Subject: battery spider for the prank range

We sell prank animals to supermarket and discount chains, and they reopen the price with us every season. For next year they want a robotic black widow spider toy: switch it on, set it down, and it scuttles off on its own. It is a cheap impulse buy, so after safety, cost decides. We plan on a million a year.

At arm's length it should pass for the animal: black, with a back that looks and feels like short fur, a glossy red mark on it, and eight long thin legs that quiver while it runs. On a table or a smooth hard floor it must go head first and roughly straight, and cover a metre in 30 seconds or less.

Legs included, it has to fit the pocket of our display box, 140 mm long, 115 mm wide and 40 mm high. With its cell it may weigh 20 g at most. It runs on one LR44 button cell of 1.5 V, which we buy for the whole range, draws no more than 0.09 W when running, and lasts an hour on a cell.

It is sold under ASTM F963, EN 71-1 and IEC 62115. Children will pull the legs: none may come off the toy under a pull of 70 N. The cell must be out of reach without a screwdriver, and a parent who changes it must not be left with a loose screw.

The plant that will build it is an ordinary toy plant. It has sewing, spraying and flocking, pad printing, presses, blow and injection moulding, die casting, wire forming and hand assembly lines, with the usual suppliers of gears, electronics, motors, magnets, hardware and packaging.

## Design

**What a 20 g toy on one button cell allows**

Positions are in mm: x to the spider's right, y to its head, z up from the floor under the abdomen.

- Power: 0.09 W at 1.5 V is 60 mA.
- Weight: 20 g is 0.20 N. I expect 15.8 g, or 0.15 N.
- Speed: a metre in 30 s is 33 mm/s.
- Abuse: 70 N on a leg is about 450 times the toy's weight. This load sizes the legs from root to tip, not the running loads.

**Moving without walking**

A motor this small turns at about 12,000 rpm.

| Drive | What it takes | Verdict |
|---|---|---|
| Walking legs | Two steps a second is 120 rpm, so 100:1 in gears, plus eight cranks. The 70 N pull lands on the linkage. | Too many pieces for a cheap toy |
| Hidden wheels | 8 mm wheels at 33 mm/s turn at 80 rpm, so 150:1, or four stages of 3.5:1. The legs stay still. | Gears, and no quiver |
| Slanted bristles, shaken by an off-centre weight | No gears. The same shaking makes the legs tremble. | Chosen |

The legs then carry nothing. The lowest tip hangs about 4 mm above the floor.

**The weight and its motor**

The weight is a bronze half cylinder, 5.5 mm across and 3.5 long. Its 0.35 g sits 0.93 mm off centre, which makes 0.33 g mm. At 12,000 rpm (1,257 rad/s) it pulls with 0.52 N. That is 3.4 times the expected weight and still 2.6 times the 20 g limit, so the pegs unload in every turn.

The motor gives 0.04 mN m running and 0.13 at the start. Lifting the weight takes 0.33 g mm × 9.81 = 0.003 mN m. The rest goes into friction and shaking. Whether the motor holds 12,000 rpm under that load is to be tested.

The weight turns at y 4.4, the toy's centre of mass, so its sideways shake doesn't steer. Between it and the switch there is room for a 6 × 10 mm can with its leads behind it. The can lies in two saddles of the belly tray. A clamp with a seat 0.08 mm under size holds it down, because a loose motor would rattle instead of shaking the body. The clamp's hood leaves 0.8 mm round the weight and keeps the leads off it.

**Twelve pegs under the belly**

Two rows of six pegs stand 16.4 mm apart, with tips from y −1.7 to 13.3, so the centre of mass lies between them. Each peg is 1.4 mm thick at its tip and trails 7° to the rear, which sends the toy head first. At 200 turns a second it has to gain 0.17 mm per turn.

Each row is one TPE strip. It is pushed through a slot from inside and held by a flange under the clamp's deck.

**Legs that tremble and must take 70 N**

A rigid ABS leg loses. With 2 N sideways at the tip of a front leg, 60 mm out, its 2.5 mm root would see 2 × 60 / 1.53 = 78 MPa, and ABS yields at about 42. TPU of about 50 Shore D folds away instead.

Such TPU breaks at about 40 MPa. Gripped by its last 4 mm, a leg with a 1.3 mm waist would see 70 / 1.33 mm² = 53 MPa: its tip could tear off, and a child can choke on it. So the legs are at least 2 mm thick up to their rounded ends, which makes 70 / 3.14 mm² = 22 MPa. They look less slender for it and may quiver less. The eye has 4.5 mm² beside its pin and sees 16 MPa.

Each leg ends in a flat eye on a 2.6 mm pin of the shell. Its root passes through a notch that lets it swing 7.5° each way. The pin's tip stands in a socket of the clamp's deck, or of the tray for the front pair. Held at both ends over about 3.4 mm, it sees 70 × 3.4 / 4 / 1.73 = 34 MPa. As a cantilever, with the load about 1.35 mm from its root, it would see 70 × 1.35 / 1.73 = 55 MPa and yield. As drawn it does: the socket leaves 0.12 mm round the tip, and 70 N bends the tip by only 70 × 1.35² × (3 × 3.35 − 1.35) / (6 × 2300 × 2.24) = 0.04 mm. The sockets must grip the tips, or the pins get thicker.

Ribs brace the teeth between the notches. The slim middle tooth on each side also has a foot in a slot of deck and tray.

**A cell that a child can't reach**

Lying flat, the LR44 would turn one face to the door, and one contact would have to sit on the door or reach round the cell. On edge, both contacts stand in the end walls of the bay, and the door carries no wiring.

The door hooks in with two tongues and closes with one M1.6 screw. The 1.6 mm thread is driven once through a 1.3 mm hole. After that the 1.1 mm neck runs free and the thread can't slip back. The screw leaves the nut after 2 mm, just as its thread reaches the door. A ribbon round the cell rolls it out.

**Materials and processes at a million a year**

| Piece | Material | Process | What it asks of the shape |
|---|---|---|---|
| Upper shell | ABS | Moulded, then flocked | Notches open at the rim, so the core draws straight out |
| Red marking | ABS | Moulded in a polished cavity | A bare, sunk seat in the flock |
| Belly tray, door, clamp | ABS | Moulded | Draft on ribs and pockets |
| Head | TPU | Moulded | Fangs and palps that bend |
| Legs, four shapes and their mirrors | TPU | Moulded, contoured parting | Round sections, one piece |
| Bristle strips, 2 | TPE | Moulded | Pegs soft enough to strip from slanted bores |
| Contacts, 2 alike | Phosphor bronze, nickel plated | Stamped and bent | Constant 0.15 mm strip |

Bought: the motor with its weight crimped on, the slide switch, cell, ribbon, lead wire, three 1.7 × 6 shell screws, door screw and nut.

**Three leads, two halves**

One red lead runs from the front contact to the switch's middle pin. The motor's red lead goes to an outer pin and its blue lead to the rear contact. Ribs on the clamp grip the leads that cross it. There are four solder joints and no circuit board.

1. Glue the marking into the flocked shell.
2. Lay the shell on its back; put the legs on their pins and the head round the front boss.
3. Fit the tray with nut, contacts, ribbon, bristle strips, switch and motor.
4. Put the clamp on and stake its four posts.
5. Solder the leads and test the motor.
6. Turn the tray over onto the shell and drive three screws.
7. Fit cell, door and door screw.

The only service is a new cell.

**Check against the brief**

| Target | Verdict |
|---|---|
| 140 × 115 × 40 mm | Met: 127 × 104 × 36 with the legs at the ends of their play |
| 20 g | Met on the estimate of 15.8 g |
| One LR44, 0.09 W | 1.5 V × 60 mA = 0.09 W at the motor's rated load, with no margin; to be tested |
| One hour | To be tested. 0.12 Ah / 0.06 A is 2 h on paper, but a button cell gives less at this current; I expect 45 to 90 minutes. To be sure of the hour, the motor must draw less, perhaps with a lighter weight |
| A metre in 30 s, head first, straight | To be tested |
| Leg stays on at 70 N | Holds on paper in the leg: 22 MPa, and it breaks at about 40. Not in the pin: 55 MPa until its socket holds it, and it yields at about 42, so pin or socket must change. Before release the legs must hold 70 N in a test, gripped at the tip too |
| Cell behind a tool, no loose screw | Met in the layout; the standards' tests are still to be run |
| ASTM F963, EN 71-1, IEC 62115 | Open until the whole toy is tested, with the head's thin palps and fangs |
| Fur, red mark, quivering legs | Flock and polished marking meet the first two; the quiver is to be tested |
| Low cost, a million a year | Not costed; every piece we make is moulded or stamped. Parts, moulds and handwork are to be priced before release |

Weak spots I accept:

- The toy stalls on carpet.
- A hard pull across a leg will mark the tooth beside it. I accept the mark only: that the tooth holds 70 N must still be worked out, and the tooth thickened if it doesn't.
- Eight leg shapes need eight cavities and careful placing by hand.
- When the cell sags to 1.3 V the motor slows by about a fifth, and the shake drops to 0.33 N.

design.py (build123d, millimetres) builds the pieces and their assembly, and ends with product, the parts list, where each made piece names the folder of its shop programs. Its other words: bodies: what moves as one, the first standing still; joins: how the copies of a body hold; joints: a tree, each at 0 in the pose drawn; flexible: thin and springy; stops: copies that meet at the end of a range; cables: drawn only; order: each copy with the way it comes from, and how far; show: about six seconds of the product at work; set: formed after fitting; in_place: wound, tied or threaded where it sits; limbs: a latch, tab or flap that bends as part of its piece; yearly: how many are made in a year; spec: the ratings, loads, sizes and flows of such a product; turn: leaves its place by turning; drives: what moves each axis. Part 1 of 2:

FILE: design.py
"""Robotic black widow spider: a bristle robot, shaken forward by an off-centre weight.

x points to the spider's right, y to its head, z up. The pieces of the body share one origin, on the floor under the abdomen.
"""
import math
from functools import cache

from build123d import *


# ---- body -------------------------------------------------------------------------------------------------------------
SEAM = 10.5  # height of the joint between shell and tray
DRAFT = 1.0
DOME_DRAFT = 2.0
RIB, THIN_RIB = 1.0, 0.9
PLAY = 0.15  # a side, between moulded faces that hold 0.1
LEAD_IN = 0.3
CRUSH_D, CRUSH_BITE = 0.8, 0.15  # ribs that a nut or switch flattens on its way in, and by how much
# A dome: right half of its plan from rear to front, y of its crown, height over the seam, fullness (2: an ellipse)
ABDOMEN = (((0, -16.5), (6.6, -15.1), (12.1, -10.9), (15.1, -5.3), (15.9, 0.6), (14.2, 9.3), (10.5, 14.8), (5.4, 17.6), (0, 18.6)), 1.5, 21.6, 2.45)
THORAX = (((0, 7), (5.6, 8.6), (8.9, 13), (9.6, 17), (9.7, 20.6), (8.3, 24.6), (5.6, 27.1), (0, 28.8)), 18.5, 11, 2.5)
HEAD = (((0, 20), (4.4, 21.5), (6.1, 25), (5.5, 27.5), (4.2, 29.6), (2.3, 30.9), (0, 31.4)), 25.5, 7.2, 2.2)
BELLY = (((0, -15.9), (6.2, -14.6), (11.3, -11), (14.4, -5), (15.1, 1.8), (13.6, 9.2), (11.1, 13.8), (9.6, 18.4), (8.3, 23.5), (5.8, 27.4), (3.2, 30), (0, 31.2)), 4, -5.3, 2)
SHELL_WALL = 1.5  # the flock's pile is drawn as part of this wall
TRAY_WALL = 1.1
LIP_HIGH = 1.0
LIPS = ((ABDOMEN, -17, -12, 9), (ABDOMEN, -8.9, -6.8, 30), (THORAX, 20.4, 23, 30))  # along which outline, from y to y, within what width

# ---- red marking ------------------------------------------------------------------------------------------------------
MARK_PLAN = ((0, -16), (2.6, -15.6), (3.5, -15), (2.9, -14.2), (3.7, -13), (5.3, -11.4), (4.4, -10), (3.3, -8.4), (4.4, -6.4), (6.1, -4.6), (6.7, -3.1), (6, -1.8), (2.9, -0.3), (1, 1.3), (0, 1.7))
MARK_FOOT = 18.6  # height of its rear end
MARK_SUNK, MARK_PROUD, MARK_BLEND, GLUE_LINE = 0.5, 0.6, 0.25, 0.05
MARK_PEGS, MARK_PEG_D, MARK_PEG_TIP = ((3.6, -3.4), (-3.6, -3.4)), 1.6, 28.6

# ---- head -------------------------------------------------------------------------------------------------------------
HEAD_BACK = 27.3  # where the flock ends
EYES = ((1.35, 28.4, 15.8, 1.05), (3.45, 28.3, 14.5, 0.95), (1.25, 30.1, 13.5, 0.95), (3.1, 29.5, 13.0, 0.9))  # centre, radius
BROW, BROW_D = ((26.9, 17.75), (28.5, 17.15)), 0.9  # the crease between the upper eyes: its ends, y and z
PALP = ((4.2, 27.6, 11.7), (4, 31.6, 11.5), (3.8, 33.7, 10.3), (3.6, 35.7, 7.8))
PALP_BONES = ((2.0, 2.2, 0.3, 2.1, 0.6, 2.1, 0), (1.7, 2.1, 0.3, 2.0, 0.55, 2.0, 0), (1.5, 1.8, 0.25, 1.6, 0.6, 1.3, 0))
FANG = ((2.2, 29.4, 11.7), (2.1, 32, 11), (1.95, 33.5, 8.5))
FANG_BONES = ((2.1, 2.4, 0.3, 2.4, 0.55, 2.3, 0), (2.1, 2.0, 0.25, 1.6, 0.6, 1.1, 0))
TAB_WIDE, TAB_LONG, TAB_THICK = 6.4, 6.0, 1.2
KEY_Y, KEY_SIZE, KEY_HIGH, KEY_POCKET = 29, (4.0, 1.1), 1.2, 2.2

# ---- screws -----------------------------------------------------------------------------------------------------------
SCREW_D, SCREW_LONG, SCREW_HEAD_D, SCREW_HEAD_HIGH = 1.7, 6, 3.2, 1.3  # thread-forming pan heads, 5 deep in their bosses
FRONT_SCREW_Y = 25.6
REAR_SCREWS = ((7, -10.3), (-7, -10.3))
SCREWS = ((0, FRONT_SCREW_Y), *REAR_SCREWS)
SCREW_SEAT = SEAM - 1.0
WELL_D = 4.4
CLEAR_D, PILOT_D, BOSS_D = 1.9, 1.35, 3.5
PILOT_TOP = SCREW_SEAT + SCREW_LONG + 0.9
JIG_HOLES, JIG_HOLE_D = (((6, 23.7), 9.5), ((-9.7, -4.8), 8.3)), 3.0  # two blind holes in the belly: place, and floor
DOOR_SCREW_Y, DOOR_SCREW_D, DOOR_SCREW_SEAT, DOOR_SCREW_HEAD = -9.8, 1.6, 7.6, (2.5, 1.0)
# The door's screw is captive (IEC 62115): its thread is driven once through the door's narrow hole, and then holds on it with over 20 N
DOOR_SCREW_LONG, DOOR_SCREW_THREAD, DOOR_SCREW_PITCH, DOOR_SCREW_NECK_D, DOOR_HOLE_D = 5, 2, 0.35, 1.1, 1.3
NUT_AF, NUT_HIGH = 3.2, 1.3  # ISO 4032 M1.6, 3.02 to 3.2 across flats

# ---- belly ------------------------------------------------------------------------------------------------------------
PAD_PROUD, PAD_BLEND = 0.6, 0.35
PANEL_WIDE, PANEL_FRONT = 11.2, 12.5
OVAL_PLAN = ((0, 13.2), (2.9, 13.8), (4.4, 16.2), (5, 20.4), (4.3, 25), (2.4, 27.7), (0, 28.4))
WINDOW, WINDOW_BLEND = (6.2, 4.2), 0.45
DOOR_FRONT, DOOR_PLAY = 0.6, 0.2
DOOR_PLAN = ((6, DOOR_FRONT), (6, -2.3), (7, -3.9), (7, -7), (3, -8.5))
DOOR_TAB_Y, DOOR_TAB_R, NAIL_GAP = -10.5, 3.0, 0.8
DOOR_SEAT, DOOR_TAB_SEAT = 7.0, 8.6
DOOR_WELL_D, DOOR_WELL_FLOOR_D, DOOR_WELL_STEP = 3.9, 2.9, 7.1
TONGUE_X, TONGUE_WIDE, TONGUE_LONG, TONGUE_THICK = 4.15, 1.7, 1.3, 0.9
NUT_SEAT = DOOR_TAB_SEAT + DOOR_SCREW_THREAD  # the screw is out of the nut before its thread meets the door

# ---- bristles ---------------------------------------------------------------------------------------------------------
ROW_X, BRISTLES, PITCH, REAR_TIP_Y = 8.2, 6, 3.0, -1.7
BRISTLE_D, BRISTLE_TRAIL, BRISTLE_FLEX = 1.4, 7, 5
STRIP_WIDE, STRIP_REAR_Z, STRIP_FRONT_Z = 2.4, 4.4, 5.7
STRIP_LONG = (BRISTLES - 1) * PITCH + 0.2  # between the centres of its round ends
STRIP_Y = REAR_TIP_Y + 0.5 + STRIP_LONG / 2
STRIP_SLOPE = math.degrees(math.atan2(STRIP_FRONT_Z - STRIP_REAR_Z, STRIP_LONG))
RAIL_WIDE, RAIL_SHORT = 4.0, 0.35  # the tray's rim round a strip, and how far the strip stands out of it
SLOT_WIDE, SLOT_DRAFT = 2.0, 2.5  # the tray's slot wedges a strip by 0.2 to 0.3, so that it can't shuffle
FLANGE_WIDE, FLANGE_SPAN, FLANGE_THICK = 3.5, (0.8, 9.2), 0.9

# ---- cell and contacts ---------------------------------------------------------------------------------------
CELL_D, CELL_HIGH, CELL_Y, CELL_Z = 11.6, 5.4, -3.3, 12.0  # IEC LR44
BAY_WIDE, BAY_LONG, BAY_WALL, BAY_DRAFT = 12.1, 6.0, 1.05, 0.6
BAY_TAPER = 0.05  # a side, between the bay's mouth and the cell's middle
GROOVE_DEEP, WEB, CLIP_Z = 0.9, 0.95, 17.5  # a contact lies in a groove of each end wall, its fold flush, and hooks over the web behind it
CONTACT_THICK, CONTACT_WIDE, CONTACT_BEND_R, CONTACT_PLATE = 0.15, 4.0, 0.3, 8.2
# The leaf is pressed back by 0.7 (0.7 N, 240 MPa), and still by 0.5 (0.5 N) with the thinnest LR44.
LEAF_LONG, LEAF_ANGLE, LEAF_FREE = 5.0, 2.6, 7.7  # its angle on the cell, and how much further it stands open without one
TOE_LONG, TOE_ANGLE = 0.6, 20
HOOK_WIDE, JAW_LONG, JAW_ANGLE, FLARE_LONG, FLARE_ANGLE = 2.4, 2.8, 6, 0.9, 6  # the hook pinches the wall by 0.2; its flare lies low, clear of the weight
TAG_WIDE, TAG_HOLE_D, TAG_HOLE_UP = 1.3, 0.7, 4.2  # the solder tag stands up beside the hook, and keeps the iron off the plastic
SLIT = CONTACT_WIDE - HOOK_WIDE - TAG_WIDE
HOOK_X, TAG_X = (HOOK_WIDE - CONTACT_WIDE) / 2, (CONTACT_WIDE - TAG_WIDE) / 2
GROOVE_FLOOR = BAY_LONG / 2 + GROOVE_DEEP - (CLIP_Z - DOOR_SEAT) * math.tan(math.radians(BAY_DRAFT))  # from the cell's middle, at the wall's top
CROWN_Y, CROWN_Z = GROOVE_FLOOR + WEB / 2, CLIP_Z + CONTACT_BEND_R + CONTACT_THICK
SPINE_X, KEEPER_D = 1.4, 1.8  # the shell's rib over the rear hook and the nut, and its post over the front hook
RIBBON_WIDE, RIBBON_THICK = 3, 0.1  # it lies round the cell; a pull on its tail rolls the cell 7 mm out of the bay
RIBBON_SLOT_X, RIBBON_SLOT = -3.6, (1.2, RIBBON_WIDE + 0.4)  # in the bay's roof
RIBBON_LAP, RIBBON_WRAP = (175, 127), (119, -125)  # degrees round the cell: glued on the roof, and loose on the cell

# ---- motor, weight and switch --------------------------------------------------------------------------------
WEIGHT_Y = 4.4  # at the toy's centre of mass, so that its sideways shake doesn't steer
WEIGHT_D, WEIGHT_LONG, WEIGHT_HUB_D = 5.5, 3.5, 2.4  # 0.33 g mm off centre: 0.5 N at 12000 rpm, three times the toy's weight
WEIGHT_CLEAR = 0.8
MOTOR_D, MOTOR_LONG, MOTOR_Z = 6, 10, 15.5  # the longest 6 mm can that fits between weight and switch
SHAFT_D, MOTOR_NOSE_D = 0.8, 2.2
MOTOR_GRIP, MOTOR_END_PLAY = 0.08, 0.1  # how tight the clamp's seat is on the can; room at each end of the can
SADDLE_WIDE, SADDLE_THICK, SADDLE_TOP, MOTOR_STOP = 5.6, 2.0, 13.6, 0.7
WEIGHT_GAP = MOTOR_STOP + WEIGHT_CLEAR  # from the can's face
MOTOR_FACE = WEIGHT_Y + WEIGHT_LONG / 2 + WEIGHT_GAP  # the shaft points to the rear, the leads to the switch
MOTOR_CAP = MOTOR_FACE + MOTOR_LONG
SADDLES_Y = (MOTOR_FACE - MOTOR_STOP + SADDLE_THICK / 2, MOTOR_CAP + MOTOR_STOP - SADDLE_THICK / 2)  # each reaches past the can and stops it
SWITCH, SWITCH_Y, SWITCH_FACE = (8.5, 3.7, 3.5), 20.5, 7.9  # the lever's tip is level with the window's rim
LEVER, SWITCH_TRAVEL, PIN_PITCH, PIN_LONG = (2, 1.5, 2), 2, 2.5, 3.2
SWITCH_BACK, SWITCH_RIB_X = SWITCH_FACE + SWITCH[2], 3.6

# ---- motor clamp ---------------------------------------------------------------------------------------------
DECK_THICK, ARCH_WALL = 1.2, 1.0
DECK_Z = SEAM - DECK_THICK
DECK_PLAN = ((3.05, 1.35), (7.5, 1.35), (7.5, -6.9), (10.7, -6.9), (12.5, -4), (13, -0.5), (13, 3), (12.6, 6), (12, 8), (9.9, 12), (8.6, 14.7), (3.05, 14.7))
CURB_SPAN, CURB_PLAY = (-3.5, 12.5), 0.1  # the tray's curbs locate the deck's edges, and take the pull of a leg off the stakes
ARCH_SPAN = (2.2, 14)  # a hood round the weight, then the seat on the can
HOOD_GROW = (WEIGHT_D - MOTOR_D) / 2 + WEIGHT_CLEAR
STAKES = ((6.15, 13.2), (9.3, -5.3))  # each has room for a hot tip 4 across
STAKE_D, STAKE_HEAD_D, STAKE_HEAD_HIGH = 1.5, 2.4, 0.9
PEDESTAL, PEDESTAL_GAPS = (1.7, 5.6), (0.2, 0)  # under each stake; the front ones are clear of the deck, so that staking sets the clamp hard on the motor
LEAD_D, LEAD_PITCH, LEAD_BEND = 0.5, 1.8, 1.75  # 32 AWG
CLIPS, CLIP_LONG, CLIP_HIGH = ((6, HOOD_GROW), (12, 0)), 3, 1.2  # pairs of ribs that grip two leads on the arch: y, and how much the arch is raised there

# ---- legs -------------------------------------------------------------------------------------------------------------
PIVOTS = ((6.5, 17.2), (8.1, 9.9), (10.2, 5.1), (10.3, -1.3))
# A pin is held at both ends, by the shell and in a socket of deck or tray: the toy tension test's 70 N bend it with 35 MPa, and it yields from 42.
PIN_D, SOCKET_D, EYE_BORE, EYE_D, EYE_THICK, EYE_CHAMFER = 2.6, 2.8, 2.85, 4.8, 2.4, 0.25
PIN_TIP, SOCKET_FLOOR, SOCKET_WALL = DECK_Z + 0.1, DECK_Z - 0.3, 0.9
SWING, LEG_FLEX = 7.5, 1.2  # a leg's play on its pin and its quiver up and down, each way
NECK_FROM, FLEX_FROM = 1.9, 2.0  # from the pin to where a leg's neck begins, and where it begins to bend
POSE = (5.5, 6.5, 2, 7)
ROOT_WIDE, ROOT_LONG = 3.6, (3.6, 5.3, 5.5, 5.6)  # of the flat root, from its pivot through the shell's wall
NOTCH_HIGH = (3.8, 4.6, 4.9, 4.7)
# The teeth between the notches stop the legs. A rib braces each, and the slim middle one has a foot in a slot of deck and tray
BRACES = (((7.8, 14), 0, 3.0, PLAY), ((10.6, 7.8), 0, 2.0, 0), ((12.3, 1.35), -17, 2.8, PLAY))  # inner end, direction, width over the notches, gap over the deck
BRACE_LONG, BRACE_CORNER = 4, 0.5
FOOT, FOOT_SIZE, FOOT_DEEP, FOOT_CHAMFER, FOOT_PLAY = (12.25, 7.75), 1.5, 0.8, 0.2, 0.1
# The right legs, front to rear: end of the neck, five knuckles, tip
KNUCKLES = (
    ((10.1, 17.4, 12.5), (13.3, 18, 13.9), (24.5, 25.7, 26.3), (26.9, 28.4, 27.7), (36, 43.2, 33), (41.2, 59.1, 30.3), (43.8, 66.8, 26.3)),
    ((12.3, 11.1, 12.5), (15.5, 11.9, 13.6), (26.7, 15.2, 23), (31.1, 18.9, 24), (43, 31.5, 26.6), (45.9, 42, 26.8), (45.9, 50.8, 24.7)),
    ((13.9, 4.7, 12.5), (16.9, 4.1, 13.6), (25, -0.7, 22.8), (28.8, -4.1, 23.4), (37.9, -17.8, 21.8), (40.8, -29.6, 12.6), (39.6, -37.3, 4.2)),
    ((14.2, -3.1, 12.5), (17.3, -4.6, 13.5), (21, -9.8, 21.6), (22.2, -16, 21.9), (23.9, -38.9, 16.2), (19.4, -48.5, 12.4), (14.1, -54.8, 9.3)),
)
# A bone: diameter at its groove, of its swell and how far along, of its waist and how far along, of its collar; its bow to the right
# No bone is under 2.1 before the leg's rounded end, so that the toy tension test's 70 N can't tear a tip off.
NECK = (1.8, 2.2, 0.35, 2.5, 0.6, 2.6, 0)
BONES = (
    ((2.5, 3.4, 0.3, 3.6, 0.55, 3.9, 0), (3.1, 4.2, 0.3, 2.8, 0.75, 3.7, 0.8), (2.6, 3.0, 0.3, 3.2, 0.55, 3.4, 0),
     (2.8, 4.0, 0.1, 2.7, 0.55, 3.2, 0), (2.4, 3.0, 0.1, 2.1, 0.6, 2.5, 0), (2.1, 2.4, 0.14, 2.1, 0.55, 2.1, 0)),
    ((2.5, 3.4, 0.3, 3.6, 0.55, 3.9, 0), (3.1, 3.4, 0.2, 2.8, 0.62, 3.9, 0.9), (2.5, 2.7, 0.25, 2.8, 0.5, 3.0, 0),
     (2.2, 3.3, 0.1, 2.5, 0.68, 2.9, 0), (2.3, 2.6, 0.12, 2.1, 0.6, 2.4, 0.3), (2.1, 2.3, 0.14, 2.1, 0.55, 2.1, 0.1)),
    ((2.5, 3.4, 0.3, 3.6, 0.55, 3.8, 0), (3.0, 3.5, 0.28, 3.0, 0.7, 3.8, -0.4), (2.5, 2.7, 0.25, 3.0, 0.5, 3.3, 0),
     (2.6, 3.5, 0.12, 2.5, 0.58, 2.9, 0), (2.2, 2.7, 0.1, 2.1, 0.55, 2.4, -0.2), (2.1, 2.3, 0.14, 2.1, 0.55, 2.1, -0.1)),
    ((2.5, 3.4, 0.3, 3.6, 0.55, 3.9, 0), (3.0, 3.4, 0.33, 2.9, 0.68, 3.7, -0.4), (2.6, 2.8, 0.22, 3.2, 0.5, 3.8, 0),
     (2.9, 4.0, 0.08, 2.7, 0.55, 3.4, -0.2), (2.4, 3.2, 0.16, 2.1, 0.6, 2.5, 0), (2.1, 2.4, 0.14, 2.1, 0.55, 2.1, -0.2)),
)
EASE = 0.45  # how far a bone curves into its neighbours' direction
COLLAR = 0.75  # from a collar's crest to the next groove


# ---- helpers ------------------------------------------------------------------------------------------------------------
def mirrored(half):
    """The points of a right half and their mirror images, once round."""
    return [*half, *((-x, y) for x, y in reversed(half) if x)]


def plan(half, inset=0.0, count=40):
    """Evenly spaced points on the smooth outline through a half's points, moved inward by inset."""
    curve = Edge.make_spline([Vector(p) for p in mirrored(half)], periodic=True)
    return [curve.position_at(k / count) + Vector(0, 0, 1).cross(curve.tangent_at(k / count)) * inset for k in range(count)]


def loop(points):
    return Wire([Edge.make_spline(points, periodic=True, parameters=list(range(len(points) + 1)))])


def slab(half, z0, z1, inset=0.0, count=40):
    """A smooth outline, drawn straight up from z0 to z1."""
    return Solid.extrude(Face(loop([p + Vector(0, 0, z0) for p in plan(half, inset, count)])), (0, 0, z1 - z0))


@cache
def dome(shape, inset=0.0):
    """A dome on the seam, lofted through ever smaller copies of its plan; inset gives the face that far inside."""
    half, crown_y, high, full = shape
    high -= math.copysign(1, high) * inset
    crown, rim = Vector(0, crown_y, 0), plan(half, inset)
    lean = math.tan(math.radians(DOME_DRAFT)) * abs(high) / max(p.X for p in rim)
    wires = []
    for angle in (0, 8, 16, 24, 32, 40, 48, 56, 64, 72, 80, 88):
        c, s = math.cos(math.radians(angle)), math.sin(math.radians(angle))
        r = (c**full + s**full) ** (-1 / full)
        wires.append(loop([crown + (p - crown) * (r * c * (1 - lean * r * s)) + Vector(0, 0, SEAM + high * r * s) for p in rim]))
    return Solid.make_loft(wires)


def post(at, d, z0, z1, draft=DRAFT):
    """A round post or core pin, d across at its tip z1, and wider by the draft toward its root z0."""
    root = d / 2 + abs(z1 - z0) * math.tan(math.radians(draft))
    return Solid.make_cone(root, d / 2, abs(z1 - z0), Plane((*at, z0), x_dir=(0, 1, 0), z_dir=(0, 0, z1 - z0)))


def block(at, size, z0, z1, draft=DRAFT, corner=0.0, turn=0.0):
    """A rib or pocket of that size at its tip z1, and wider by the draft toward its root z0."""
    grow = abs(z1 - z0) * math.tan(math.radians(draft))
    with BuildPart() as rib:
        for z, more in ((z0, grow), (z1, 0)):
            with BuildSketch(Plane.XY.offset(z)), Locations(Location((*at, 0), turn)):
                if corner:
                    RectangleRounded(size[0] + 2 * more, size[1] + 2 * more, corner + more)
                else:
                    Rectangle(size[0] + 2 * more, size[1] + 2 * more)
        loft(ruled=True)
    return rib.part.solid()


def crush_rib(face, turn, z0, z1):
    """A half-round rib with a lead-in, which bites into a part whose face lies at that point; turn points from there to the wall."""
    at = Vector(face) + Vector(CRUSH_D / 2 - CRUSH_BITE, 0).rotate(Axis.Z, turn)
    with BuildPart() as rib:
        add(post((at.X, at.Y), CRUSH_D, z0, z1 - 2 * LEAD_IN, DRAFT / 2))
        with Locations((at.X, at.Y, z1 - LEAD_IN)):
            Cone(CRUSH_D / 2, CRUSH_D / 2 - LEAD_IN, 2 * LEAD_IN)
    return rib.part


def brink(part):
    """The edges along which a dome's face meets the upright sides of what was cut from it."""
    sides = [e for f in part.faces() if abs(f.normal_at().Z) < 0.5 for e in f.edges()]
    return [e for f in part.faces().filter_by(GeomType.BSPLINE) if abs(f.normal_at().Z) > 0.5 for e in f.edges() if e in sides]


def across(y):
    """The upright plane at y; its normal points to the rear."""
    return Plane.XZ.offset(-y)


def limb_rings(joints, bones):
    """For each bone of a jointed limb, its sections: centre, direction, diameter. The last bone ends in a round tip."""
    joints = [Vector(p) for p in joints]
    ways = [(b - a).normalized() for a, b in zip(joints, joints[1:])]
    mitres = [ways[0], *((a + b).normalized() for a, b in zip(ways, ways[1:])), ways[-1]]
    limb = []
    for k, (groove, swell, swell_at, waist, waist_at, collar, bow) in enumerate(bones):
        long, last = (joints[k + 1] - joints[k]).length, k == len(bones) - 1
        crest = 1 - (collar / 2 if last else min(COLLAR, long / 5)) / long
        keys = [(0, groove), (swell_at, swell), (waist_at, waist), (crest, collar), (1, 0.25 if last else bones[k + 1][0])]
        rows = [keys[0], (0.35 * swell_at, groove + 0.65 * (swell - groove))]
        for (t0, d0), (t1, d1) in zip(keys[1:3], keys[2:4]):
            steps = max(round((t1 - t0) * long / 1.3), 1)
            for i in range(steps):
                u = i / steps
                ease = u * u * (3 - 2 * u)
                ease = 1 - (1 - ease) * (1 - u * 0.6) if t1 == waist_at else ease * (0.4 + 0.6 * u)
                rows.append((t0 + u * (t1 - t0), d0 + ease * (d1 - d0)))
        rows += [keys[3], (crest + 0.6 * (1 - crest), collar + (0.2 if last else 0.35) * (keys[4][1] - collar)), keys[4]]
        rings = []
        for t, d in rows:
            near, far = (1 - t) ** 2, t**2
            aside = ((mitres[k] - ways[k]) * near * t - (mitres[k + 1] - ways[k]) * far * (1 - t)) * long * EASE
            aside += ways[k].cross(Vector(0, 0, 1)).normalized() * bow * 4 * t * (1 - t)
            blend = min(long, 4) / long
            way = ways[k] + (mitres[k] - ways[k]) * max(1 - t / blend, 0) + (mitres[k + 1] - ways[k]) * max(1 - (1 - t) / blend, 0)
            rings.append((joints[k] + ways[k] * long * t + aside, way.normalized(), d))
        limb.append(rings)
    return limb


def limb(joints, bones):
    """A knuckled limb in one piece: each bone is a loft through round sections."""
    def ring(centre, way, d):
        up = way.cross(Vector(0, 0, 1)).cross(way)
        return Wire.make_circle(d / 2, Plane(centre, x_dir=up, z_dir=way))
    first, *rest = (Solid.make_loft([ring(*r) for r in rings]) for rings in limb_rings(joints, bones))
    return first.fuse(*rest, glue=True)


def heading(pair):
    """The direction in plan in which a right leg leaves its pivot."""
    return math.degrees(math.atan2(KNUCKLES[pair][1][1] - PIVOTS[pair][1], KNUCKLES[pair][1][0] - PIVOTS[pair][0]))


def leg_root(pair, side):
    """A leg's pivot on the deck, with x along its neck."""
    return Location((side * PIVOTS[pair][0], PIVOTS[pair][1], SEAM), heading(pair) if side > 0 else 180 - heading(pair))


def brace_feet(z0, z1, play=0.0):
    """The feet of the middle braces from z0 down to z1, or with play their slots."""
    return [block(at, (FOOT_SIZE + 2 * play,) * 2, z0, z1, DRAFT / 2, BRACE_CORNER + play) for at in mirrored([FOOT])]


ROOTS = [(pair, side) for pair in range(len(PIVOTS)) for side in (1, -1)]


# ---- legs ---------------------------------------------------------------------------------------------------------------
def leg_joints(pair):
    """A right leg's joints from its pivot, beginning inside the eye."""
    pivot, turn = Vector(*PIVOTS[pair], SEAM), math.radians(heading(pair))
    start = Vector(NECK_FROM * math.cos(turn), NECK_FROM * math.sin(turn), EYE_THICK / 2)
    return [start, *(Vector(p) - pivot for p in KNUCKLES[pair])]


@cache
def leg(pair, side):
    with BuildPart() as part:
        with BuildSketch(Plane.XY.rotated((0, 0, heading(pair)))) as root:  # an eye with two flat stop faces
            Rectangle(ROOT_LONG[pair], ROOT_WIDE, align=(Align.MIN, Align.CENTER))
            fillet(root.vertices().group_by(Axis.X)[-1], 0.4)
            Circle(EYE_D / 2)
        extrude(amount=EYE_THICK)
        chamfer(part.edges().filter_by(Plane.XY), EYE_CHAMFER)
        add(limb(leg_joints(pair), (NECK, *BONES[pair])))
        with Locations((0, 0, EYE_THICK)):
            CounterSinkHole(EYE_BORE / 2, EYE_BORE / 2 + EYE_CHAMFER, 2 * EYE_THICK, 90)
        if side < 0:
            mirror(about=Plane.YZ, mode=Mode.REPLACE)
    return part.part


def make_right_leg_1():
    return leg(0, 1)


def make_right_leg_2():
    return leg(1, 1)


def make_right_leg_3():
    return leg(2, 1)


def make_right_leg_4():
    return leg(3, 1)


def make_left_leg_1():
    return leg(0, -1)


def make_left_leg_2():
    return leg(1, -1)


def make_left_leg_3():
    return leg(2, -1)


def make_left_leg_4():
    return leg(3, -1)


# ---- upper shell ----------------------------------------------------------------------------------------------------------
@cache
def back(inset=0.0):
    """Abdomen and thorax, cut off at the head."""
    with BuildPart() as part:
        add(dome(ABDOMEN, inset))
        add(dome(THORAX, inset))
        split(bisect_by=Plane((0, HEAD_BACK - inset * 0.75, SEAM), z_dir=(0, 1, math.tan(math.radians(DRAFT)))), keep=Keep.BOTTOM)
    return part.part


def screw_boss(at):
    return post(at, BOSS_D, SEAM + ABDOMEN[2], SEAM, DRAFT / 2)


def leg_pin(pair, side):
    """From the dome down through a leg's eye into its socket."""
    at = (side * PIVOTS[pair][0], PIVOTS[pair][1])
    with BuildPart() as pin:
        add(post(at, PIN_D - 0.04, SEAM + ABDOMEN[2], PIN_TIP, DRAFT / 2))
        chamfer(pin.edges().group_by(Axis.Z)[0], LEAD_IN)
    return pin.part


@cache
def shell_notches():
    """Eight notches for the legs and their eyes, and one for the head's tab, through which the front boss reaches the tray."""
    with BuildPart() as part:
        for pair, side in ROOTS:
            high, swing = NOTCH_HIGH[pair], math.radians(SWING)
            for reach in (0.5, ROOT_LONG[pair] + 3):  # the sides flare by the swing, so that the root's flats land on them
                half = ROOT_WIDE / 2 / math.cos(swing) + reach * math.tan(swing) + (EYE_THICK + 1) * math.tan(math.radians(DRAFT))
                with BuildSketch(Plane(leg_root(pair, side) * Plane.YZ.offset(reach).location)) as arch:
                    with Locations((0, high / 2 - 0.5)):
                        Trapezoid(2 * half, high + 1, 90 - DRAFT)
                    fillet(arch.vertices().group_by(Axis.Y)[-1], 1.3)
            loft(ruled=True)
            add(leg_root(pair, side) * post((0, 0), EYE_D + 3 * PLAY, -1, EYE_THICK + PLAY))
        add(block((0, FRONT_SCREW_Y), (TAB_WIDE + 2 * PLAY, TAB_LONG + 2 * PLAY), SEAM - 1, SEAM + TAB_THICK, 2 * DRAFT))
        add([screw_boss(SCREWS[0]), *(leg_pin(*root) for root in ROOTS)], mode=Mode.SUBTRACT)
    return part.part


def spine():
    """A rib in the abdomen's rear, with a step over the rear contact's hook and a fork that stands on the door's nut."""
    top, step, foot = SEAM + ABDOMEN[2], CROWN_Z + PLAY, NUT_SEAT + NUT_HIGH + PLAY
    front, heel = CELL_Y - CROWN_Y + KEEPER_D / 2, DOOR_SCREW_Y + 0.8
    rear = ABDOMEN[0][0][1]
    with BuildPart() as rib:
        with BuildSketch(Plane.YZ.offset(SPINE_X)):
            Polygon((front + 0.15, top), (rear, top), (rear, foot), (heel, foot), (heel + 0.1, step), (front, step), align=None)
        extrude(amount=RIB, both=True)
        add(block((SPINE_X, 0), (THIN_RIB, 40), top + 1, SEAM, DRAFT / 2), mode=Mode.INTERSECT)
        add(block((-0.2, DOOR_SCREW_Y), (2 * SPINE_X + 0.4, THIN_RIB), top, foot, DRAFT / 2))
        add(post((0, DOOR_SCREW_Y), CLEAR_D, foot - 1, DOOR_SCREW_SEAT + DOOR_SCREW_LONG + 0.6), mode=Mode.SUBTRACT)
    return rib.part


def shell_fittings():
    """Screw bosses, the legs' pins with the ribs that brace them and keep the eyes flat, the teeth's braces, and what backs contacts, nut and switch."""
    top = SEAM + ABDOMEN[2]
    fittings = [screw_boss(at) for at in SCREWS]
    for x, y in REAR_SCREWS:
        fittings.append(block((x * 1.25, y * 1.25), (3.6, 1.6), top, SEAM + 0.3, DRAFT / 2, turn=math.degrees(math.atan2(y, x))))
    for pair, side in ROOTS:
        with BuildPart() as pivot:
            add(leg_pin(pair, side))
            for middle, size in (((2.3, 0), (9, THIN_RIB)), ((-0.1, 0), (THIN_RIB, EYE_D - 0.8))):
                add(leg_root(pair, side) * block(middle, size, top - SEAM, EYE_THICK + PLAY, DRAFT / 2))
        fittings.append(pivot.part)
    for (x, y), turn, wide, gap in BRACES:
        brace = block((BRACE_LONG / 2, 0), (BRACE_LONG, wide), top, SEAM + gap, DRAFT / 2, BRACE_CORNER)
        fittings += [Location((x, y, 0), turn) * brace, Location((-x, y, 0), 180 - turn) * brace]
    keeper = post((HOOK_X, CELL_Y + CROWN_Y), KEEPER_D, top, CROWN_Z + PLAY, DRAFT / 2)
    return [*fittings, spine(), keeper, block((0, SWITCH_Y + 2.4), (1.4, 3), top, SWITCH_BACK, DRAFT / 2)]


@cache
def make_shell():
    with BuildPart() as room:
        add(back(SHELL_WALL))
        for fitting in shell_fittings():
            add(fitting, mode=Mode.SUBTRACT)
    with BuildPart() as seat:  # bare seat of the marking
        add(slab(MARK_PLAN, MARK_FOOT - PLAY, 40, -PLAY, 96))
        add(dome(ABDOMEN, MARK_SUNK), mode=Mode.SUBTRACT)
    with BuildPart() as shell:
        add(back())
        add(room.part, mode=Mode.SUBTRACT)
        add(brace_feet(SEAM, SEAM - FOOT_DEEP))
        chamfer(shell.edges().group_by(Axis.Z)[0], FOOT_CHAMFER)
        add(shell_notches(), mode=Mode.SUBTRACT)
        add([split(leg_pin(*root), Plane.XY.offset(SEAM), Keep.BOTTOM, mode=Mode.PRIVATE) for root in ROOTS])  # the pins' tips
        add(seat.part, mode=Mode.SUBTRACT)
        for at in MARK_PEGS:
            add(post(at, MARK_PEG_D + 2 * PLAY, 34, MARK_PEG_TIP - 0.5, DRAFT / 2), mode=Mode.SUBTRACT)
        for at in SCREWS:
            add(post(at, PILOT_D - 0.08, SEAM - 1, PILOT_TOP, DRAFT / 2), mode=Mode.SUBTRACT)
            add(post(at, PILOT_D, SEAM - 0.1, SEAM + 0.3, 45), mode=Mode.SUBTRACT)
    return shell.part


@cache
def make_marking():
    with BuildPart() as marking:
        add(slab(MARK_PLAN, MARK_FOOT, 40, 0, 96))
        add(dome(ABDOMEN, -MARK_PROUD), mode=Mode.INTERSECT)
        fillet(brink(marking), MARK_BLEND)
        with BuildPart(mode=Mode.SUBTRACT):
            add(dome(ABDOMEN, MARK_SUNK - GLUE_LINE))
            for at in MARK_PEGS:
                add(post(at, MARK_PEG_D, 34, MARK_PEG_TIP, DRAFT / 2), mode=Mode.SUBTRACT)
    return marking.part


# ---- head -----------------------------------------------------------------------------------------------------------------
@cache
def make_head():
    with BuildPart() as head:
        add(dome(HEAD))
        for side in (1, -1):
            for x, y, z, r in EYES:
                inward = Vector(-side * x, HEAD[1] - y)
                with Locations(Plane((side * x, y, z), x_dir=inward, z_dir=inward.cross(Vector(0, 0, 1)))):
                    Sphere(r)
            for joints, bones in ((PALP, PALP_BONES), (FANG, FANG_BONES)):
                add(limb([(side * x, y, z) for x, y, z in joints], bones))
        start, end = (Vector(0, *at) for at in BROW)
        add(Solid.make_cone(BROW_D / 2, BROW_D / 4, (end - start).length, Plane(start, x_dir=(1, 0, 0), z_dir=end - start)), mode=Mode.SUBTRACT)
        split(bisect_by=Plane((0, HEAD_BACK + 0.05, SEAM), z_dir=(0, 1, -math.tan(math.radians(DRAFT / 2)))))
        add(slab(BELLY[0], 0, SEAM, -0.1), mode=Mode.SUBTRACT)
        with BuildSketch(Plane.XY.offset(SEAM)):  # tab, looped round the shell's front boss
            with Locations((0, FRONT_SCREW_Y)):
                RectangleRounded(TAB_WIDE, TAB_LONG, 1.5)
                Circle(BOSS_D / 2 + PLAY, mode=Mode.SUBTRACT)
        extrude(amount=TAB_THICK)
        add(block((0, KEY_Y), (KEY_SIZE[0] + 0.1, KEY_SIZE[1] + 0.1), SEAM - 0.1, SEAM + KEY_POCKET, corner=0.5), mode=Mode.SUBTRACT)
    return head.part


# ---- belly tray -------------------------------------------------------------------------------------------------------------
def door_sketch(grow=0.0, nail=0.0):
    """The door's outline, with its round screw tab."""
    with BuildSketch() as outline:
        Polygon(*reversed(mirrored(DOOR_PLAN)), align=None)
        with Locations((0, DOOR_TAB_Y - nail + 2)):
            SlotCenterToCenter(4, 2 * DOOR_TAB_R, rotation=90)
        fillet(outline.vertices().filter_by(lambda v: v.Y > DOOR_PLAN[-1][1] - 0.1), 1.0)
        if grow:
            offset(amount=grow)
    return outline.sketch


def rail_plane(lift=0.0):
    """The sloping underside of the bristle strips."""
    return Plane((0, STRIP_Y, (STRIP_REAR_Z + STRIP_FRONT_Z) / 2 + lift)).rotated((STRIP_SLOPE, 0, 0))


def stadium(x, wide, z0, z1, draft=DRAFT):
    return block((x, STRIP_Y), (wide, STRIP_LONG + wide + 0.02), z0, z1, draft, wide / 2 - 0.01)


def cell_arch(grow=0.0, ends=0.0):
    """The round-topped bay for the cell on edge, or with grow and ends its walls."""
    r, lean = BAY_WIDE / 2 + grow, math.tan(math.radians(BAY_DRAFT))
    with BuildPart() as part:
        with BuildSketch(across(CELL_Y)):
            with BuildLine():
                ThreePointArc((r - BAY_TAPER, CELL_Z), (0, CELL_Z + r), (BAY_TAPER - r, CELL_Z))
                Polyline((BAY_TAPER - r, CELL_Z), (-BAY_TAPER - r, 4), (r + BAY_TAPER, 4), (r - BAY_TAPER, CELL_Z))
            make_face()
        extrude(amount=BAY_LONG, both=True)
        add(block((0, CELL_Y), (20, BAY_LONG + 2 * ends - 2 * (20 - DOOR_SEAT) * lean), 4, 20, BAY_DRAFT), mode=Mode.INTERSECT)
    return part.part


@cache
def tray_pockets():
    """All that is sunk into the belly from below."""
    with BuildPart() as part:
        with BuildSketch(Plane.XY.offset(DOOR_SEAT)):
            add(door_sketch(DOOR_PLAY))
        extrude(amount=-3)
        with BuildSketch(Plane.XY.offset(DOOR_TAB_SEAT)), Locations((0, DOOR_TAB_Y - NAIL_GAP + 3)):
            SlotCenterToCenter(6, 2 * (DOOR_TAB_R + DOOR_PLAY) + 0.04, rotation=90)
        extrude(amount=-4.6, taper=-DRAFT / 2)
        add(cell_arch())
        for side in (1, -1):
            add(block((0, CELL_Y + side * (GROOVE_FLOOR - GROOVE_DEEP)), (CONTACT_WIDE + 2 * PLAY, 2 * GROOVE_DEEP), 4, CLIP_Z + 0.05, BAY_DRAFT))
        for at in SCREWS:
            add(post(at, WELL_D, 4, SCREW_SEAT))
        for at, floor in JIG_HOLES:
            add(post(at, JIG_HOLE_D, 4, floor))
        add(block((0, SWITCH_Y + 0.05), WINDOW, 4, SWITCH_FACE, 2 * DRAFT, 0.5))
    return part.part


@cache
def tray_slots():
    """All that is sunk into the tray from above."""
    with BuildPart() as part:
        for side in (1, -1):
            add(stadium(side * ROW_X, SLOT_WIDE, CELL_Z + 2.5, 3.5, SLOT_DRAFT))
            add(block((side * ROW_X, sum(FLANGE_SPAN) / 2), (FLANGE_WIDE + 0.1, FLANGE_SPAN[1] - FLANGE_SPAN[0] + 0.1), DECK_Z + 0.3, DECK_Z - FLANGE_THICK))
            add(block((0, CELL_Y + side * (BAY_LONG / 2 + 0.2)), (CONTACT_WIDE + 2 * PLAY + 0.1, 2.8), 20, CLIP_Z))
            add(block((side * TONGUE_X, DOOR_FRONT + 0.18 + TONGUE_LONG / 2), (TONGUE_WIDE + 2 * PLAY, TONGUE_LONG), DOOR_SEAT + RIB + 0.1, DOOR_SEAT - TONGUE_THICK - PLAY))
            add(post((side * PIVOTS[0][0], PIVOTS[0][1]), SOCKET_D, SEAM + 0.5, SOCKET_FLOOR, DRAFT / 2))
            add(post((side * PIVOTS[0][0], PIVOTS[0][1]), SOCKET_D, SEAM + 0.1, SEAM - PLAY, 45))
        add(brace_feet(SEAM + 0.5, SEAM - FOOT_DEEP - FOOT_PLAY, FOOT_PLAY))
        add(block((RIBBON_SLOT_X, CELL_Y), RIBBON_SLOT, 20, CELL_Z + 3.5))
        add(block((0, SWITCH_Y), (SWITCH[0] + 2 * PLAY, SWITCH[1] + 2 * PLAY), SEAM + 1, SWITCH_FACE))
        with BuildSketch(Plane.XY.offset(NUT_SEAT)), Locations((0, DOOR_SCREW_Y)):
            RegularPolygon(NUT_AF / 2, 6, major_radius=False)
        extrude(amount=NUT_HIGH + 0.3)
    return part.part


@cache
def tray_fittings():
    """Cell bay, bosses, the front legs' sockets, curbs, pedestals and saddles."""
    with BuildPart() as part:
        add(cell_arch(RIB, BAY_WALL))
        with BuildPart() as webs:
            add(block((0, CELL_Y), (CONTACT_WIDE + 2 * WEB, 2 * (GROOVE_FLOOR + WEB)), 4, CLIP_Z, BAY_DRAFT))
            chamfer(webs.edges().filter_by(Axis.X).group_by(Axis.Z)[-1], LEAD_IN)  # leads the contacts' hooks on
        with BuildSketch(Plane.XY.offset(DOOR_SEAT + RIB)):
            add(door_sketch(DOOR_PLAY + RIB))
        extrude(amount=-4)
        add(block((0, DOOR_TAB_Y - 0.9), (2 * (DOOR_TAB_R + DOOR_PLAY + RIB), 8.4), 4, DOOR_TAB_SEAT + RIB))
        add(post((0, DOOR_SCREW_Y), NUT_AF + 2.2, 8, NUT_SEAT + NUT_HIGH))
        for at in SCREWS:
            add(post(at, WELL_D + 1.8, 4, SEAM))
        for at, floor in JIG_HOLES:
            add(post(at, JIG_HOLE_D + 1.8, 4, floor + RIB))
        add(block((0, KEY_Y), (8, 4), 4, SEAM))
        add(block((0, SWITCH_Y), (SWITCH[0] + 2.1, SWITCH[1] + 2.1), 4, SEAM - 0.1, corner=RIB))
        for side in (1, -1):
            add(stadium(side * ROW_X, STRIP_WIDE + 2 * RIB, 4, DECK_Z - FLANGE_THICK))
            for (x, y), gap in zip(STAKES, PEDESTAL_GAPS):
                add(block((side * x, y), PEDESTAL, 4, DECK_Z - gap))
            wide = SOCKET_D + 2 * SOCKET_WALL
            add(block((side * (PIVOTS[0][0] + wide / 2), PIVOTS[0][1]), (2 * wide, wide), 4, SEAM, corner=1.5))
        with BuildPart():
            add(block((0, sum(CURB_SPAN) / 2), (32, CURB_SPAN[1] - CURB_SPAN[0]), 4, SEAM))
            with BuildSketch(Plane.XY.offset(3)):
                Polygon(*mirrored(DECK_PLAN[2:-1]), align=None)
                offset(amount=CURB_PLAY - (DECK_Z - 3) * math.tan(math.radians(DRAFT / 2)), kind=Kind.INTERSECTION)
            extrude(amount=SEAM, taper=-DRAFT / 2, mode=Mode.SUBTRACT)
        for y in SADDLES_Y:
            with BuildPart():
                add(block((0, y), (SADDLE_WIDE, SADDLE_THICK), 4, SADDLE_TOP, DRAFT / 2))
                with BuildSketch(across(MOTOR_CAP + MOTOR_END_PLAY)), Locations((0, MOTOR_Z)):
                    Circle(MOTOR_D / 2)
                extrude(amount=MOTOR_LONG + 2 * MOTOR_END_PLAY, mode=Mode.SUBTRACT)
    return part.part


@cache
def tray(staked):
    with BuildPart() as pads:  # raised panel over the motor bay, and oval round the switch
        add(block((0, PANEL_FRONT / 2 - 1), (PANEL_WIDE, PANEL_FRONT + 2), 9, 4, 8, 0.8))
        add(Solid.make_loft([loop([p + Vector(0, 0, z) for p in plan(OVAL_PLAN, inset)]) for z, inset in ((4, 0.3), (SEAM - 0.5, -0.3))], ruled=True))
        add(dome(BELLY, -PAD_PROUD), mode=Mode.INTERSECT)
        fillet(brink(pads), PAD_BLEND)
    with BuildPart() as rails:
        for side in (1, -1):
            add(stadium(side * ROW_X, RAIL_WIDE, SEAM - 0.2, 4))
        split(bisect_by=rail_plane(RAIL_SHORT))
        fillet([e for f in rails.faces().filter_by(GeomType.PLANE) if f.normal_at().Z < -0.9 for e in f.edges()], 0.4)
    with BuildPart() as fittings:
        add(tray_fittings())
        add(dome(BELLY, TRAY_WALL / 2).fuse(Solid.make_box(40, 60, 10, Plane((-20, -20, SEAM)))), mode=Mode.INTERSECT)
    with BuildPart() as lips:
        for shape, y0, y1, wide in LIPS:
            with BuildPart():
                add(slab(shape[0], SEAM - 1.9, SEAM + LIP_HIGH, SHELL_WALL + PLAY))
                add(slab(shape[0], SEAM - 3, SEAM + 2, SHELL_WALL + PLAY + RIB), mode=Mode.SUBTRACT)
                with Locations((0, (y0 + y1) / 2, SEAM)):
                    Box(wide, y1 - y0, 10, mode=Mode.INTERSECT)
        add(dome(BELLY, TRAY_WALL * 0.4).fuse(Solid.make_box(40, 60, 10, Plane((-20, -20, SEAM)))), mode=Mode.INTERSECT)
    with BuildPart() as part:
        add(dome(BELLY))
        add(pads.part)
        add(rails.part)
        add(dome(BELLY, TRAY_WALL), mode=Mode.SUBTRACT)
        add(fittings.part)
        add(lips.part)
        add(block((0, KEY_Y), KEY_SIZE, SEAM - 0.5, SEAM + KEY_HIGH, corner=0.5))
        add(tray_pockets(), mode=Mode.SUBTRACT)
        at_window = [e for e in part.edges() if abs(e.center().X) < WINDOW[0] / 2 + 0.3 and abs(e.center().Y - SWITCH_Y) < WINDOW[1] / 2 + 0.3]
        fillet([e for e in at_window if e.bounding_box().max.Z < SWITCH_FACE - RIB], WINDOW_BLEND)
        add(tray_slots(), mode=Mode.SUBTRACT)
        for at in (*SCREWS, (0, DOOR_SCREW_Y)):
            add(post(at, CLEAR_D, SEAM + 0.5, 8, DRAFT / 2), mode=Mode.SUBTRACT)
        for turn in (30, 150, 270):  # three ribs grip the smallest nut, and six the switch
            add(crush_rib(Vector(0, DOOR_SCREW_Y) + Vector(NUT_AF / 2, 0).rotate(Axis.Z, turn), turn, NUT_SEAT - 0.1, NUT_SEAT + NUT_HIGH))
        for way in (1, -1):
            for x, y, turn in ((SWITCH_RIB_X, SWITCH[1] / 2, 90), (-SWITCH_RIB_X, SWITCH[1] / 2, 90), (SWITCH[0] / 2, 0, 0)):
                add(crush_rib((way * x, SWITCH_Y + way * y), turn + 90 - 90 * way, SWITCH_FACE - 0.1, SEAM - 0.2))
        tail = STAKE_HEAD_HIGH * (STAKE_HEAD_D / STAKE_D) ** 2
        for at in mirrored(STAKES):
            add(post(at, STAKE_D, DECK_Z - FLANGE_THICK, SEAM + (0 if staked else tail), DRAFT / 2))
            if staked:
                with Locations((*at, SEAM + STAKE_HEAD_HIGH / 2)):
                    Cylinder(STAKE_HEAD_D / 2, STAKE_HEAD_HIGH)
    return part.part


def make_tray():
    return tray(True)

@cache
def make_door():
    with BuildPart() as door:
        with BuildSketch(Plane.XY.offset(DOOR_SEAT)):
            add(door_sketch())
        extrude(amount=-3)
        with BuildSketch(Plane.XY.offset(DOOR_TAB_SEAT)):
            with Locations((0, DOOR_TAB_Y + 3)):
                SlotCenterToCenter(6, 2 * DOOR_TAB_R, rotation=90)
            split(bisect_by=Plane.XZ.offset(-(CELL_Y - BAY_LONG / 2 + 0.05)))
        extrude(amount=DOOR_SEAT - DOOR_TAB_SEAT)
        add(dome(BELLY, -PAD_PROUD), mode=Mode.INTERSECT)
        fillet(brink(door), PAD_BLEND)
        with BuildSketch(Plane.XY.offset(DOOR_SEAT - TONGUE_THICK)), Locations((TONGUE_X, DOOR_FRONT), (-TONGUE_X, DOOR_FRONT)):  # tongues
            RectangleRounded(TONGUE_WIDE, 2 * TONGUE_LONG, 0.4)
        extrude(amount=TONGUE_THICK)
        with BuildSketch(across(CELL_Y - CELL_HIGH / 2 - 0.1)), Locations((0, CELL_Z)):  # cradle for the cell and its ribbon
            Circle(CELL_D / 2 + RIBBON_THICK)
        extrude(amount=-BAY_LONG - 1, mode=Mode.SUBTRACT)
        with BuildSketch(across(DOOR_SCREW_Y)):  # the screw's well with its sunk step, and the hole that keeps the screw
            mouth, floor, hole = DOOR_WELL_D / 2, DOOR_WELL_FLOOR_D / 2, DOOR_HOLE_D / 2
            Polygon((0, 4), (mouth + 0.05, 4), (mouth, DOOR_WELL_STEP - LEAD_IN), (floor, DOOR_WELL_STEP), (floor, DOOR_SCREW_SEAT), (hole + PLAY, DOOR_SCREW_SEAT),
                    (hole, DOOR_SCREW_SEAT + PLAY), (hole, DOOR_TAB_SEAT), (0, DOOR_TAB_SEAT), align=None)
        revolve(axis=Axis((0, DOOR_SCREW_Y, 0), (0, 0, 1)), mode=Mode.SUBTRACT)
    return door.part


# ---- bristles -----------------------------------------------------------------------------------------------------------------
def bristle_root(k):
    """Where a bristle leaves its strip: y, z."""
    tip_y = REAR_TIP_Y + k * PITCH
    z = STRIP_REAR_Z + (STRIP_FRONT_Z - STRIP_REAR_Z) * k / (BRISTLES - 1)
    return tip_y + z * math.tan(math.radians(BRISTLE_TRAIL)), z


@cache
def make_bristle_strip():
    with BuildPart() as strip:
        add(stadium(0, STRIP_WIDE - 0.02, DECK_Z, 3.5, DRAFT / 2))
        split(bisect_by=rail_plane())
        with BuildSketch(Plane.XY.offset(DECK_Z)), Locations((0, sum(FLANGE_SPAN) / 2)):  # flange
            RectangleRounded(FLANGE_WIDE, FLANGE_SPAN[1] - FLANGE_SPAN[0], 0.4)
        extrude(amount=-FLANGE_THICK)
        for k in range(BRISTLES):
            with Locations(Location((0, REAR_TIP_Y + k * PITCH, 0), (-BRISTLE_TRAIL, 0, 0)) * Pos(Z=3)):
                Cone(BRISTLE_D / 2, BRISTLE_D / 2 + 0.07, 6.6)
        split(bisect_by=Plane.XY)
    return strip.part


# ---- motor clamp -------------------------------------------------------------------------------------------------------
def motor_arch(grow=0.0):
    """The tunnel over the motor, or with grow its wall."""
    r, spread = MOTOR_D / 2 + grow, (MOTOR_Z - DECK_Z) * math.tan(math.radians(DRAFT))
    with BuildPart() as arch:
        with BuildSketch(across(sum(ARCH_SPAN) / 2)):
            with BuildLine():
                ThreePointArc((r, MOTOR_Z), (0, MOTOR_Z + r), (-r, MOTOR_Z))
                Polyline((-r, MOTOR_Z), (-r - spread, DECK_Z), (r + spread, DECK_Z), (r, MOTOR_Z))
            make_face()
        extrude(amount=10, both=True)
    return arch.part


def arch_between(grow, y0, y1):
    """A length of the tunnel or of its wall, with drafted ends."""
    with BuildPart() as length:
        add(motor_arch(grow))
        add(block((0, (y0 + y1) / 2), (12, y1 - y0), DECK_Z, MOTOR_Z + MOTOR_D, DRAFT / 2), mode=Mode.INTERSECT)
    return length.part


def weight_room():
    return arch_between(HOOD_GROW, 0, MOTOR_FACE - MOTOR_STOP)


@cache
def make_motor_clamp():
    with BuildPart() as clamp:
        with BuildSketch(Plane.XY.offset(DECK_Z)) as deck:
            Polygon(*DECK_PLAN, align=None)
            fillet(deck.vertices(), 0.6)
            mirror(about=Plane.YZ)
        extrude(amount=DECK_THICK)
        add(arch_between(ARCH_WALL, MOTOR_FACE - MOTOR_STOP, ARCH_SPAN[1]))
        add(arch_between(HOOD_GROW + ARCH_WALL, ARCH_SPAN[0], MOTOR_FACE - MOTOR_STOP + ARCH_WALL))  # the hood keeps the leads off the weight
        for y, raised in CLIPS:
            crest = MOTOR_Z + MOTOR_D / 2 + raised + ARCH_WALL
            for side in (1, -1):
                add(block((side * (LEAD_D + RIB / 2 + 0.02), y), (RIB, CLIP_LONG), crest - 0.6, crest + CLIP_HIGH))
        add(motor_arch(-MOTOR_GRIP / 2), mode=Mode.SUBTRACT)  # seat for the 6 mm can
        add(weight_room(), mode=Mode.SUBTRACT)
        for at in mirrored(PIVOTS[1:]):
            add(post(at, SOCKET_D, SEAM + 0.1, DECK_Z - 0.1, DRAFT / 2), mode=Mode.SUBTRACT)
            add(post(at, SOCKET_D, SEAM + 0.1, SEAM - PLAY, 45), mode=Mode.SUBTRACT)
        add(brace_feet(SEAM + 0.1, DECK_Z - 0.1, FOOT_PLAY), mode=Mode.SUBTRACT)
        for at in mirrored(STAKES):
            add(post(at, STAKE_D + 0.2, DECK_Z, SEAM, 3), mode=Mode.SUBTRACT)
    return clamp.part


# ---- contacts ------------------------------------------------------------------------------------------------------------
# The contact's strip from the top of its plate: straight run, then turn (to the left when seen from +x), and so on
LEAF_PATH = (CONTACT_PLATE, LEAF_ANGLE - 180, LEAF_LONG, -LEAF_ANGLE - TOE_ANGLE, TOE_LONG)
HOOK_PATH = (0, -90, WEB + 0.1 - 2 * CONTACT_BEND_R, -90 - JAW_ANGLE, JAW_LONG, JAW_ANGLE + FLARE_ANGLE, FLARE_LONG)


@cache
def make_contact():
    """A plate on the groove's floor (y = 0), hooked over the wall's top (z = 0). Its leaf is folded up from below, so the cell meets a ramp."""
    with BuildPart() as contact:
        for way, path, x, wide in ((Vector(0, -1), LEAF_PATH, 0, CONTACT_WIDE), (Vector(0, 1), HOOK_PATH, HOOK_X, HOOK_WIDE)):
            with BuildSketch(Plane.YZ.offset(x)):
                with BuildLine():
                    at = Vector(-CONTACT_THICK / 2, 0)
                    for run, turn in zip(path[::2], (*path[1::2], 0)):
                        if run:
                            at = Line(at, at + way * run) @ 1
                        if turn:
                            bend = JernArc(at, way, CONTACT_BEND_R + CONTACT_THICK / 2, turn)
                            at, way = bend @ 1, bend % 1
                trace(line_width=CONTACT_THICK)
            extrude(amount=wide / 2, both=True)
        with BuildSketch(Plane.XZ), Locations((TAG_X, TAG_HOLE_UP)):  # solder tag
            Rectangle(TAG_WIDE, TAG_HOLE_UP, align=(Align.CENTER, Align.MAX))
            Circle(TAG_WIDE / 2)
            Circle(TAG_HOLE_D / 2, mode=Mode.SUBTRACT)
        extrude(amount=CONTACT_THICK)
        with BuildSketch(Plane.XZ), Locations((TAG_X - (TAG_WIDE + SLIT) / 2, 0)):  # relief for the hook's bend
            SlotCenterToCenter(2 * SLIT, SLIT, rotation=90)
        extrude(amount=CONTACT_THICK, mode=Mode.SUBTRACT)
    return contact.part


# ---- bought parts -------------------------------------------------------------------------------------------------------------------
def make_motor_can():
    with BuildPart() as can:
        Cylinder(MOTOR_D / 2, MOTOR_LONG, align=(Align.CENTER, Align.CENTER, Align.MAX))
        fillet(can.edges().group_by(Axis.Z)[-1], 0.4)
        with Locations((0, 0, 0.2)):
            Cylinder(MOTOR_NOSE_D / 2, 0.6)
        with Locations((0, 0, -MOTOR_LONG)):
            Cylinder(MOTOR_D / 2 - 0.5, 0.8, mode=Mode.SUBTRACT)  # the brush cap lies inside the rim
        with Locations((0, 0, 0.5)):
            Hole(SHAFT_D / 2 + 0.03, MOTOR_LONG - 1.5)
    return can.part


def make_motor_shaft():
    with BuildPart() as shaft:
        with Locations((0, 0, WEIGHT_GAP + WEIGHT_LONG)):
            Cylinder(SHAFT_D / 2, WEIGHT_GAP + WEIGHT_LONG + MOTOR_LONG - 3, align=(Align.CENTER, Align.CENTER, Align.MAX))
        chamfer(shaft.edges().group_by(Axis.Z)[-1], 0.1)
    return shaft.part


def make_weight():
    with BuildPart() as weight:
        with BuildSketch() as outline:
            Circle(WEIGHT_D / 2)
            split(bisect_by=Plane.XZ)
            Circle(WEIGHT_HUB_D / 2)
            fillet(outline.vertices().filter_by(lambda v: abs(v.Y) < 0.01), 0.3)
        extrude(amount=WEIGHT_LONG)
        Hole(SHAFT_D / 2)
    return weight.part


def make_switch_body():
    long, wide, high = SWITCH
    with BuildPart() as body:
        with Locations((0, 0, high / 2)):
            Box(long - 0.4, wide - 0.4, high)
        with Locations((0, 0, high / 2 + 0.4)):
            Box(long, wide, high - 0.8)  # steel frame
        with Locations((0, 0, high)):
            Box(LEVER[0] + SWITCH_TRAVEL + 0.2, LEVER[1] + 0.2, 2, mode=Mode.SUBTRACT)
        with Locations((0, 0, 0.4 - PIN_LONG / 2)), GridLocations(PIN_PITCH, 1, 3, 1):
            Box(0.6, 0.4, PIN_LONG + 0.8)
    return body.part


def make_switch_lever():
    with BuildPart() as lever:
        with Locations((-SWITCH_TRAVEL / 2, 0, SWITCH[2] - 0.95)):
            Box(LEVER[0], LEVER[1], LEVER[2] + 0.95, align=(Align.CENTER, Align.CENTER, Align.MIN))
    return lever.part


def make_cell():
    with BuildPart() as cell:  # plus can below, minus cap on top
        Cylinder(CELL_D / 2, CELL_HIGH - 0.3, align=(Align.CENTER, Align.CENTER, Align.MIN))
        fillet(cell.edges().filter_by(GeomType.CIRCLE), 0.5)
        Cylinder(4.4, CELL_HIGH, align=(Align.CENTER, Align.CENTER, Align.MIN))
        fillet(cell.edges().group_by(Axis.Z)[-1], 0.25)
    return cell.part


def make_cell_ribbon():
    """Glued on the bay's roof, it comes in through a slot and runs over and under the cell."""
    with BuildPart() as ribbon:
        with BuildSketch(across(CELL_Y)):
            with BuildLine():
                roof = BAY_WIDE / 2 + RIB - BAY_TAPER + RIBBON_THICK / 2 + 0.02
                lap = CenterArc((0, CELL_Z + BAY_TAPER), roof, RIBBON_LAP[0], RIBBON_LAP[1] - RIBBON_LAP[0])
                wrap = CenterArc((0, CELL_Z), (CELL_D + RIBBON_THICK) / 2, RIBBON_WRAP[0], RIBBON_WRAP[1] - RIBBON_WRAP[0])
                Bezier(lap @ 1, lap @ 1 + (lap % 1) * 0.9, wrap @ 0 - (wrap % 0) * 0.9, wrap @ 0)
            trace(line_width=RIBBON_THICK)
        extrude(amount=RIBBON_WIDE / 2, both=True)
    return ribbon.part


def pan_head_screw(d, long, point, head, neck=None):
    """head and neck: diameter and length."""
    head_d, high = head
    with BuildPart() as screw:
        Cylinder(d / 2, long, align=(Align.CENTER, Align.CENTER, Align.MAX))
        chamfer(screw.edges().group_by(Axis.Z)[0], point)
        if neck:
            with BuildSketch():
                Circle(d)
                Circle(neck[0] / 2, mode=Mode.SUBTRACT)
            extrude(amount=-neck[1], mode=Mode.SUBTRACT)
        Cylinder(head_d / 2, high, align=(Align.CENTER, Align.CENTER, Align.MIN))
        fillet(screw.edges().group_by(Axis.Z)[-1], 0.55 * high)
        for turn in (0, 90):  # cross recess
            with BuildSketch(Plane.XZ.rotated((0, 0, turn))):
                Polygon((-0.3, 0.3), (0.3, 0.3), (0.32 * head_d, high), (-0.32 * head_d, high), align=None)
            extrude(amount=0.07 * head_d, both=True, mode=Mode.SUBTRACT)
    return screw.part


def make_shell_screw():
    return pan_head_screw(SCREW_D, SCREW_LONG, 0.5, (SCREW_HEAD_D, SCREW_HEAD_HIGH))


def make_door_screw():
    return pan_head_screw(DOOR_SCREW_D, DOOR_SCREW_LONG, 0.2, DOOR_SCREW_HEAD, (DOOR_SCREW_NECK_D, DOOR_SCREW_LONG - DOOR_SCREW_THREAD))
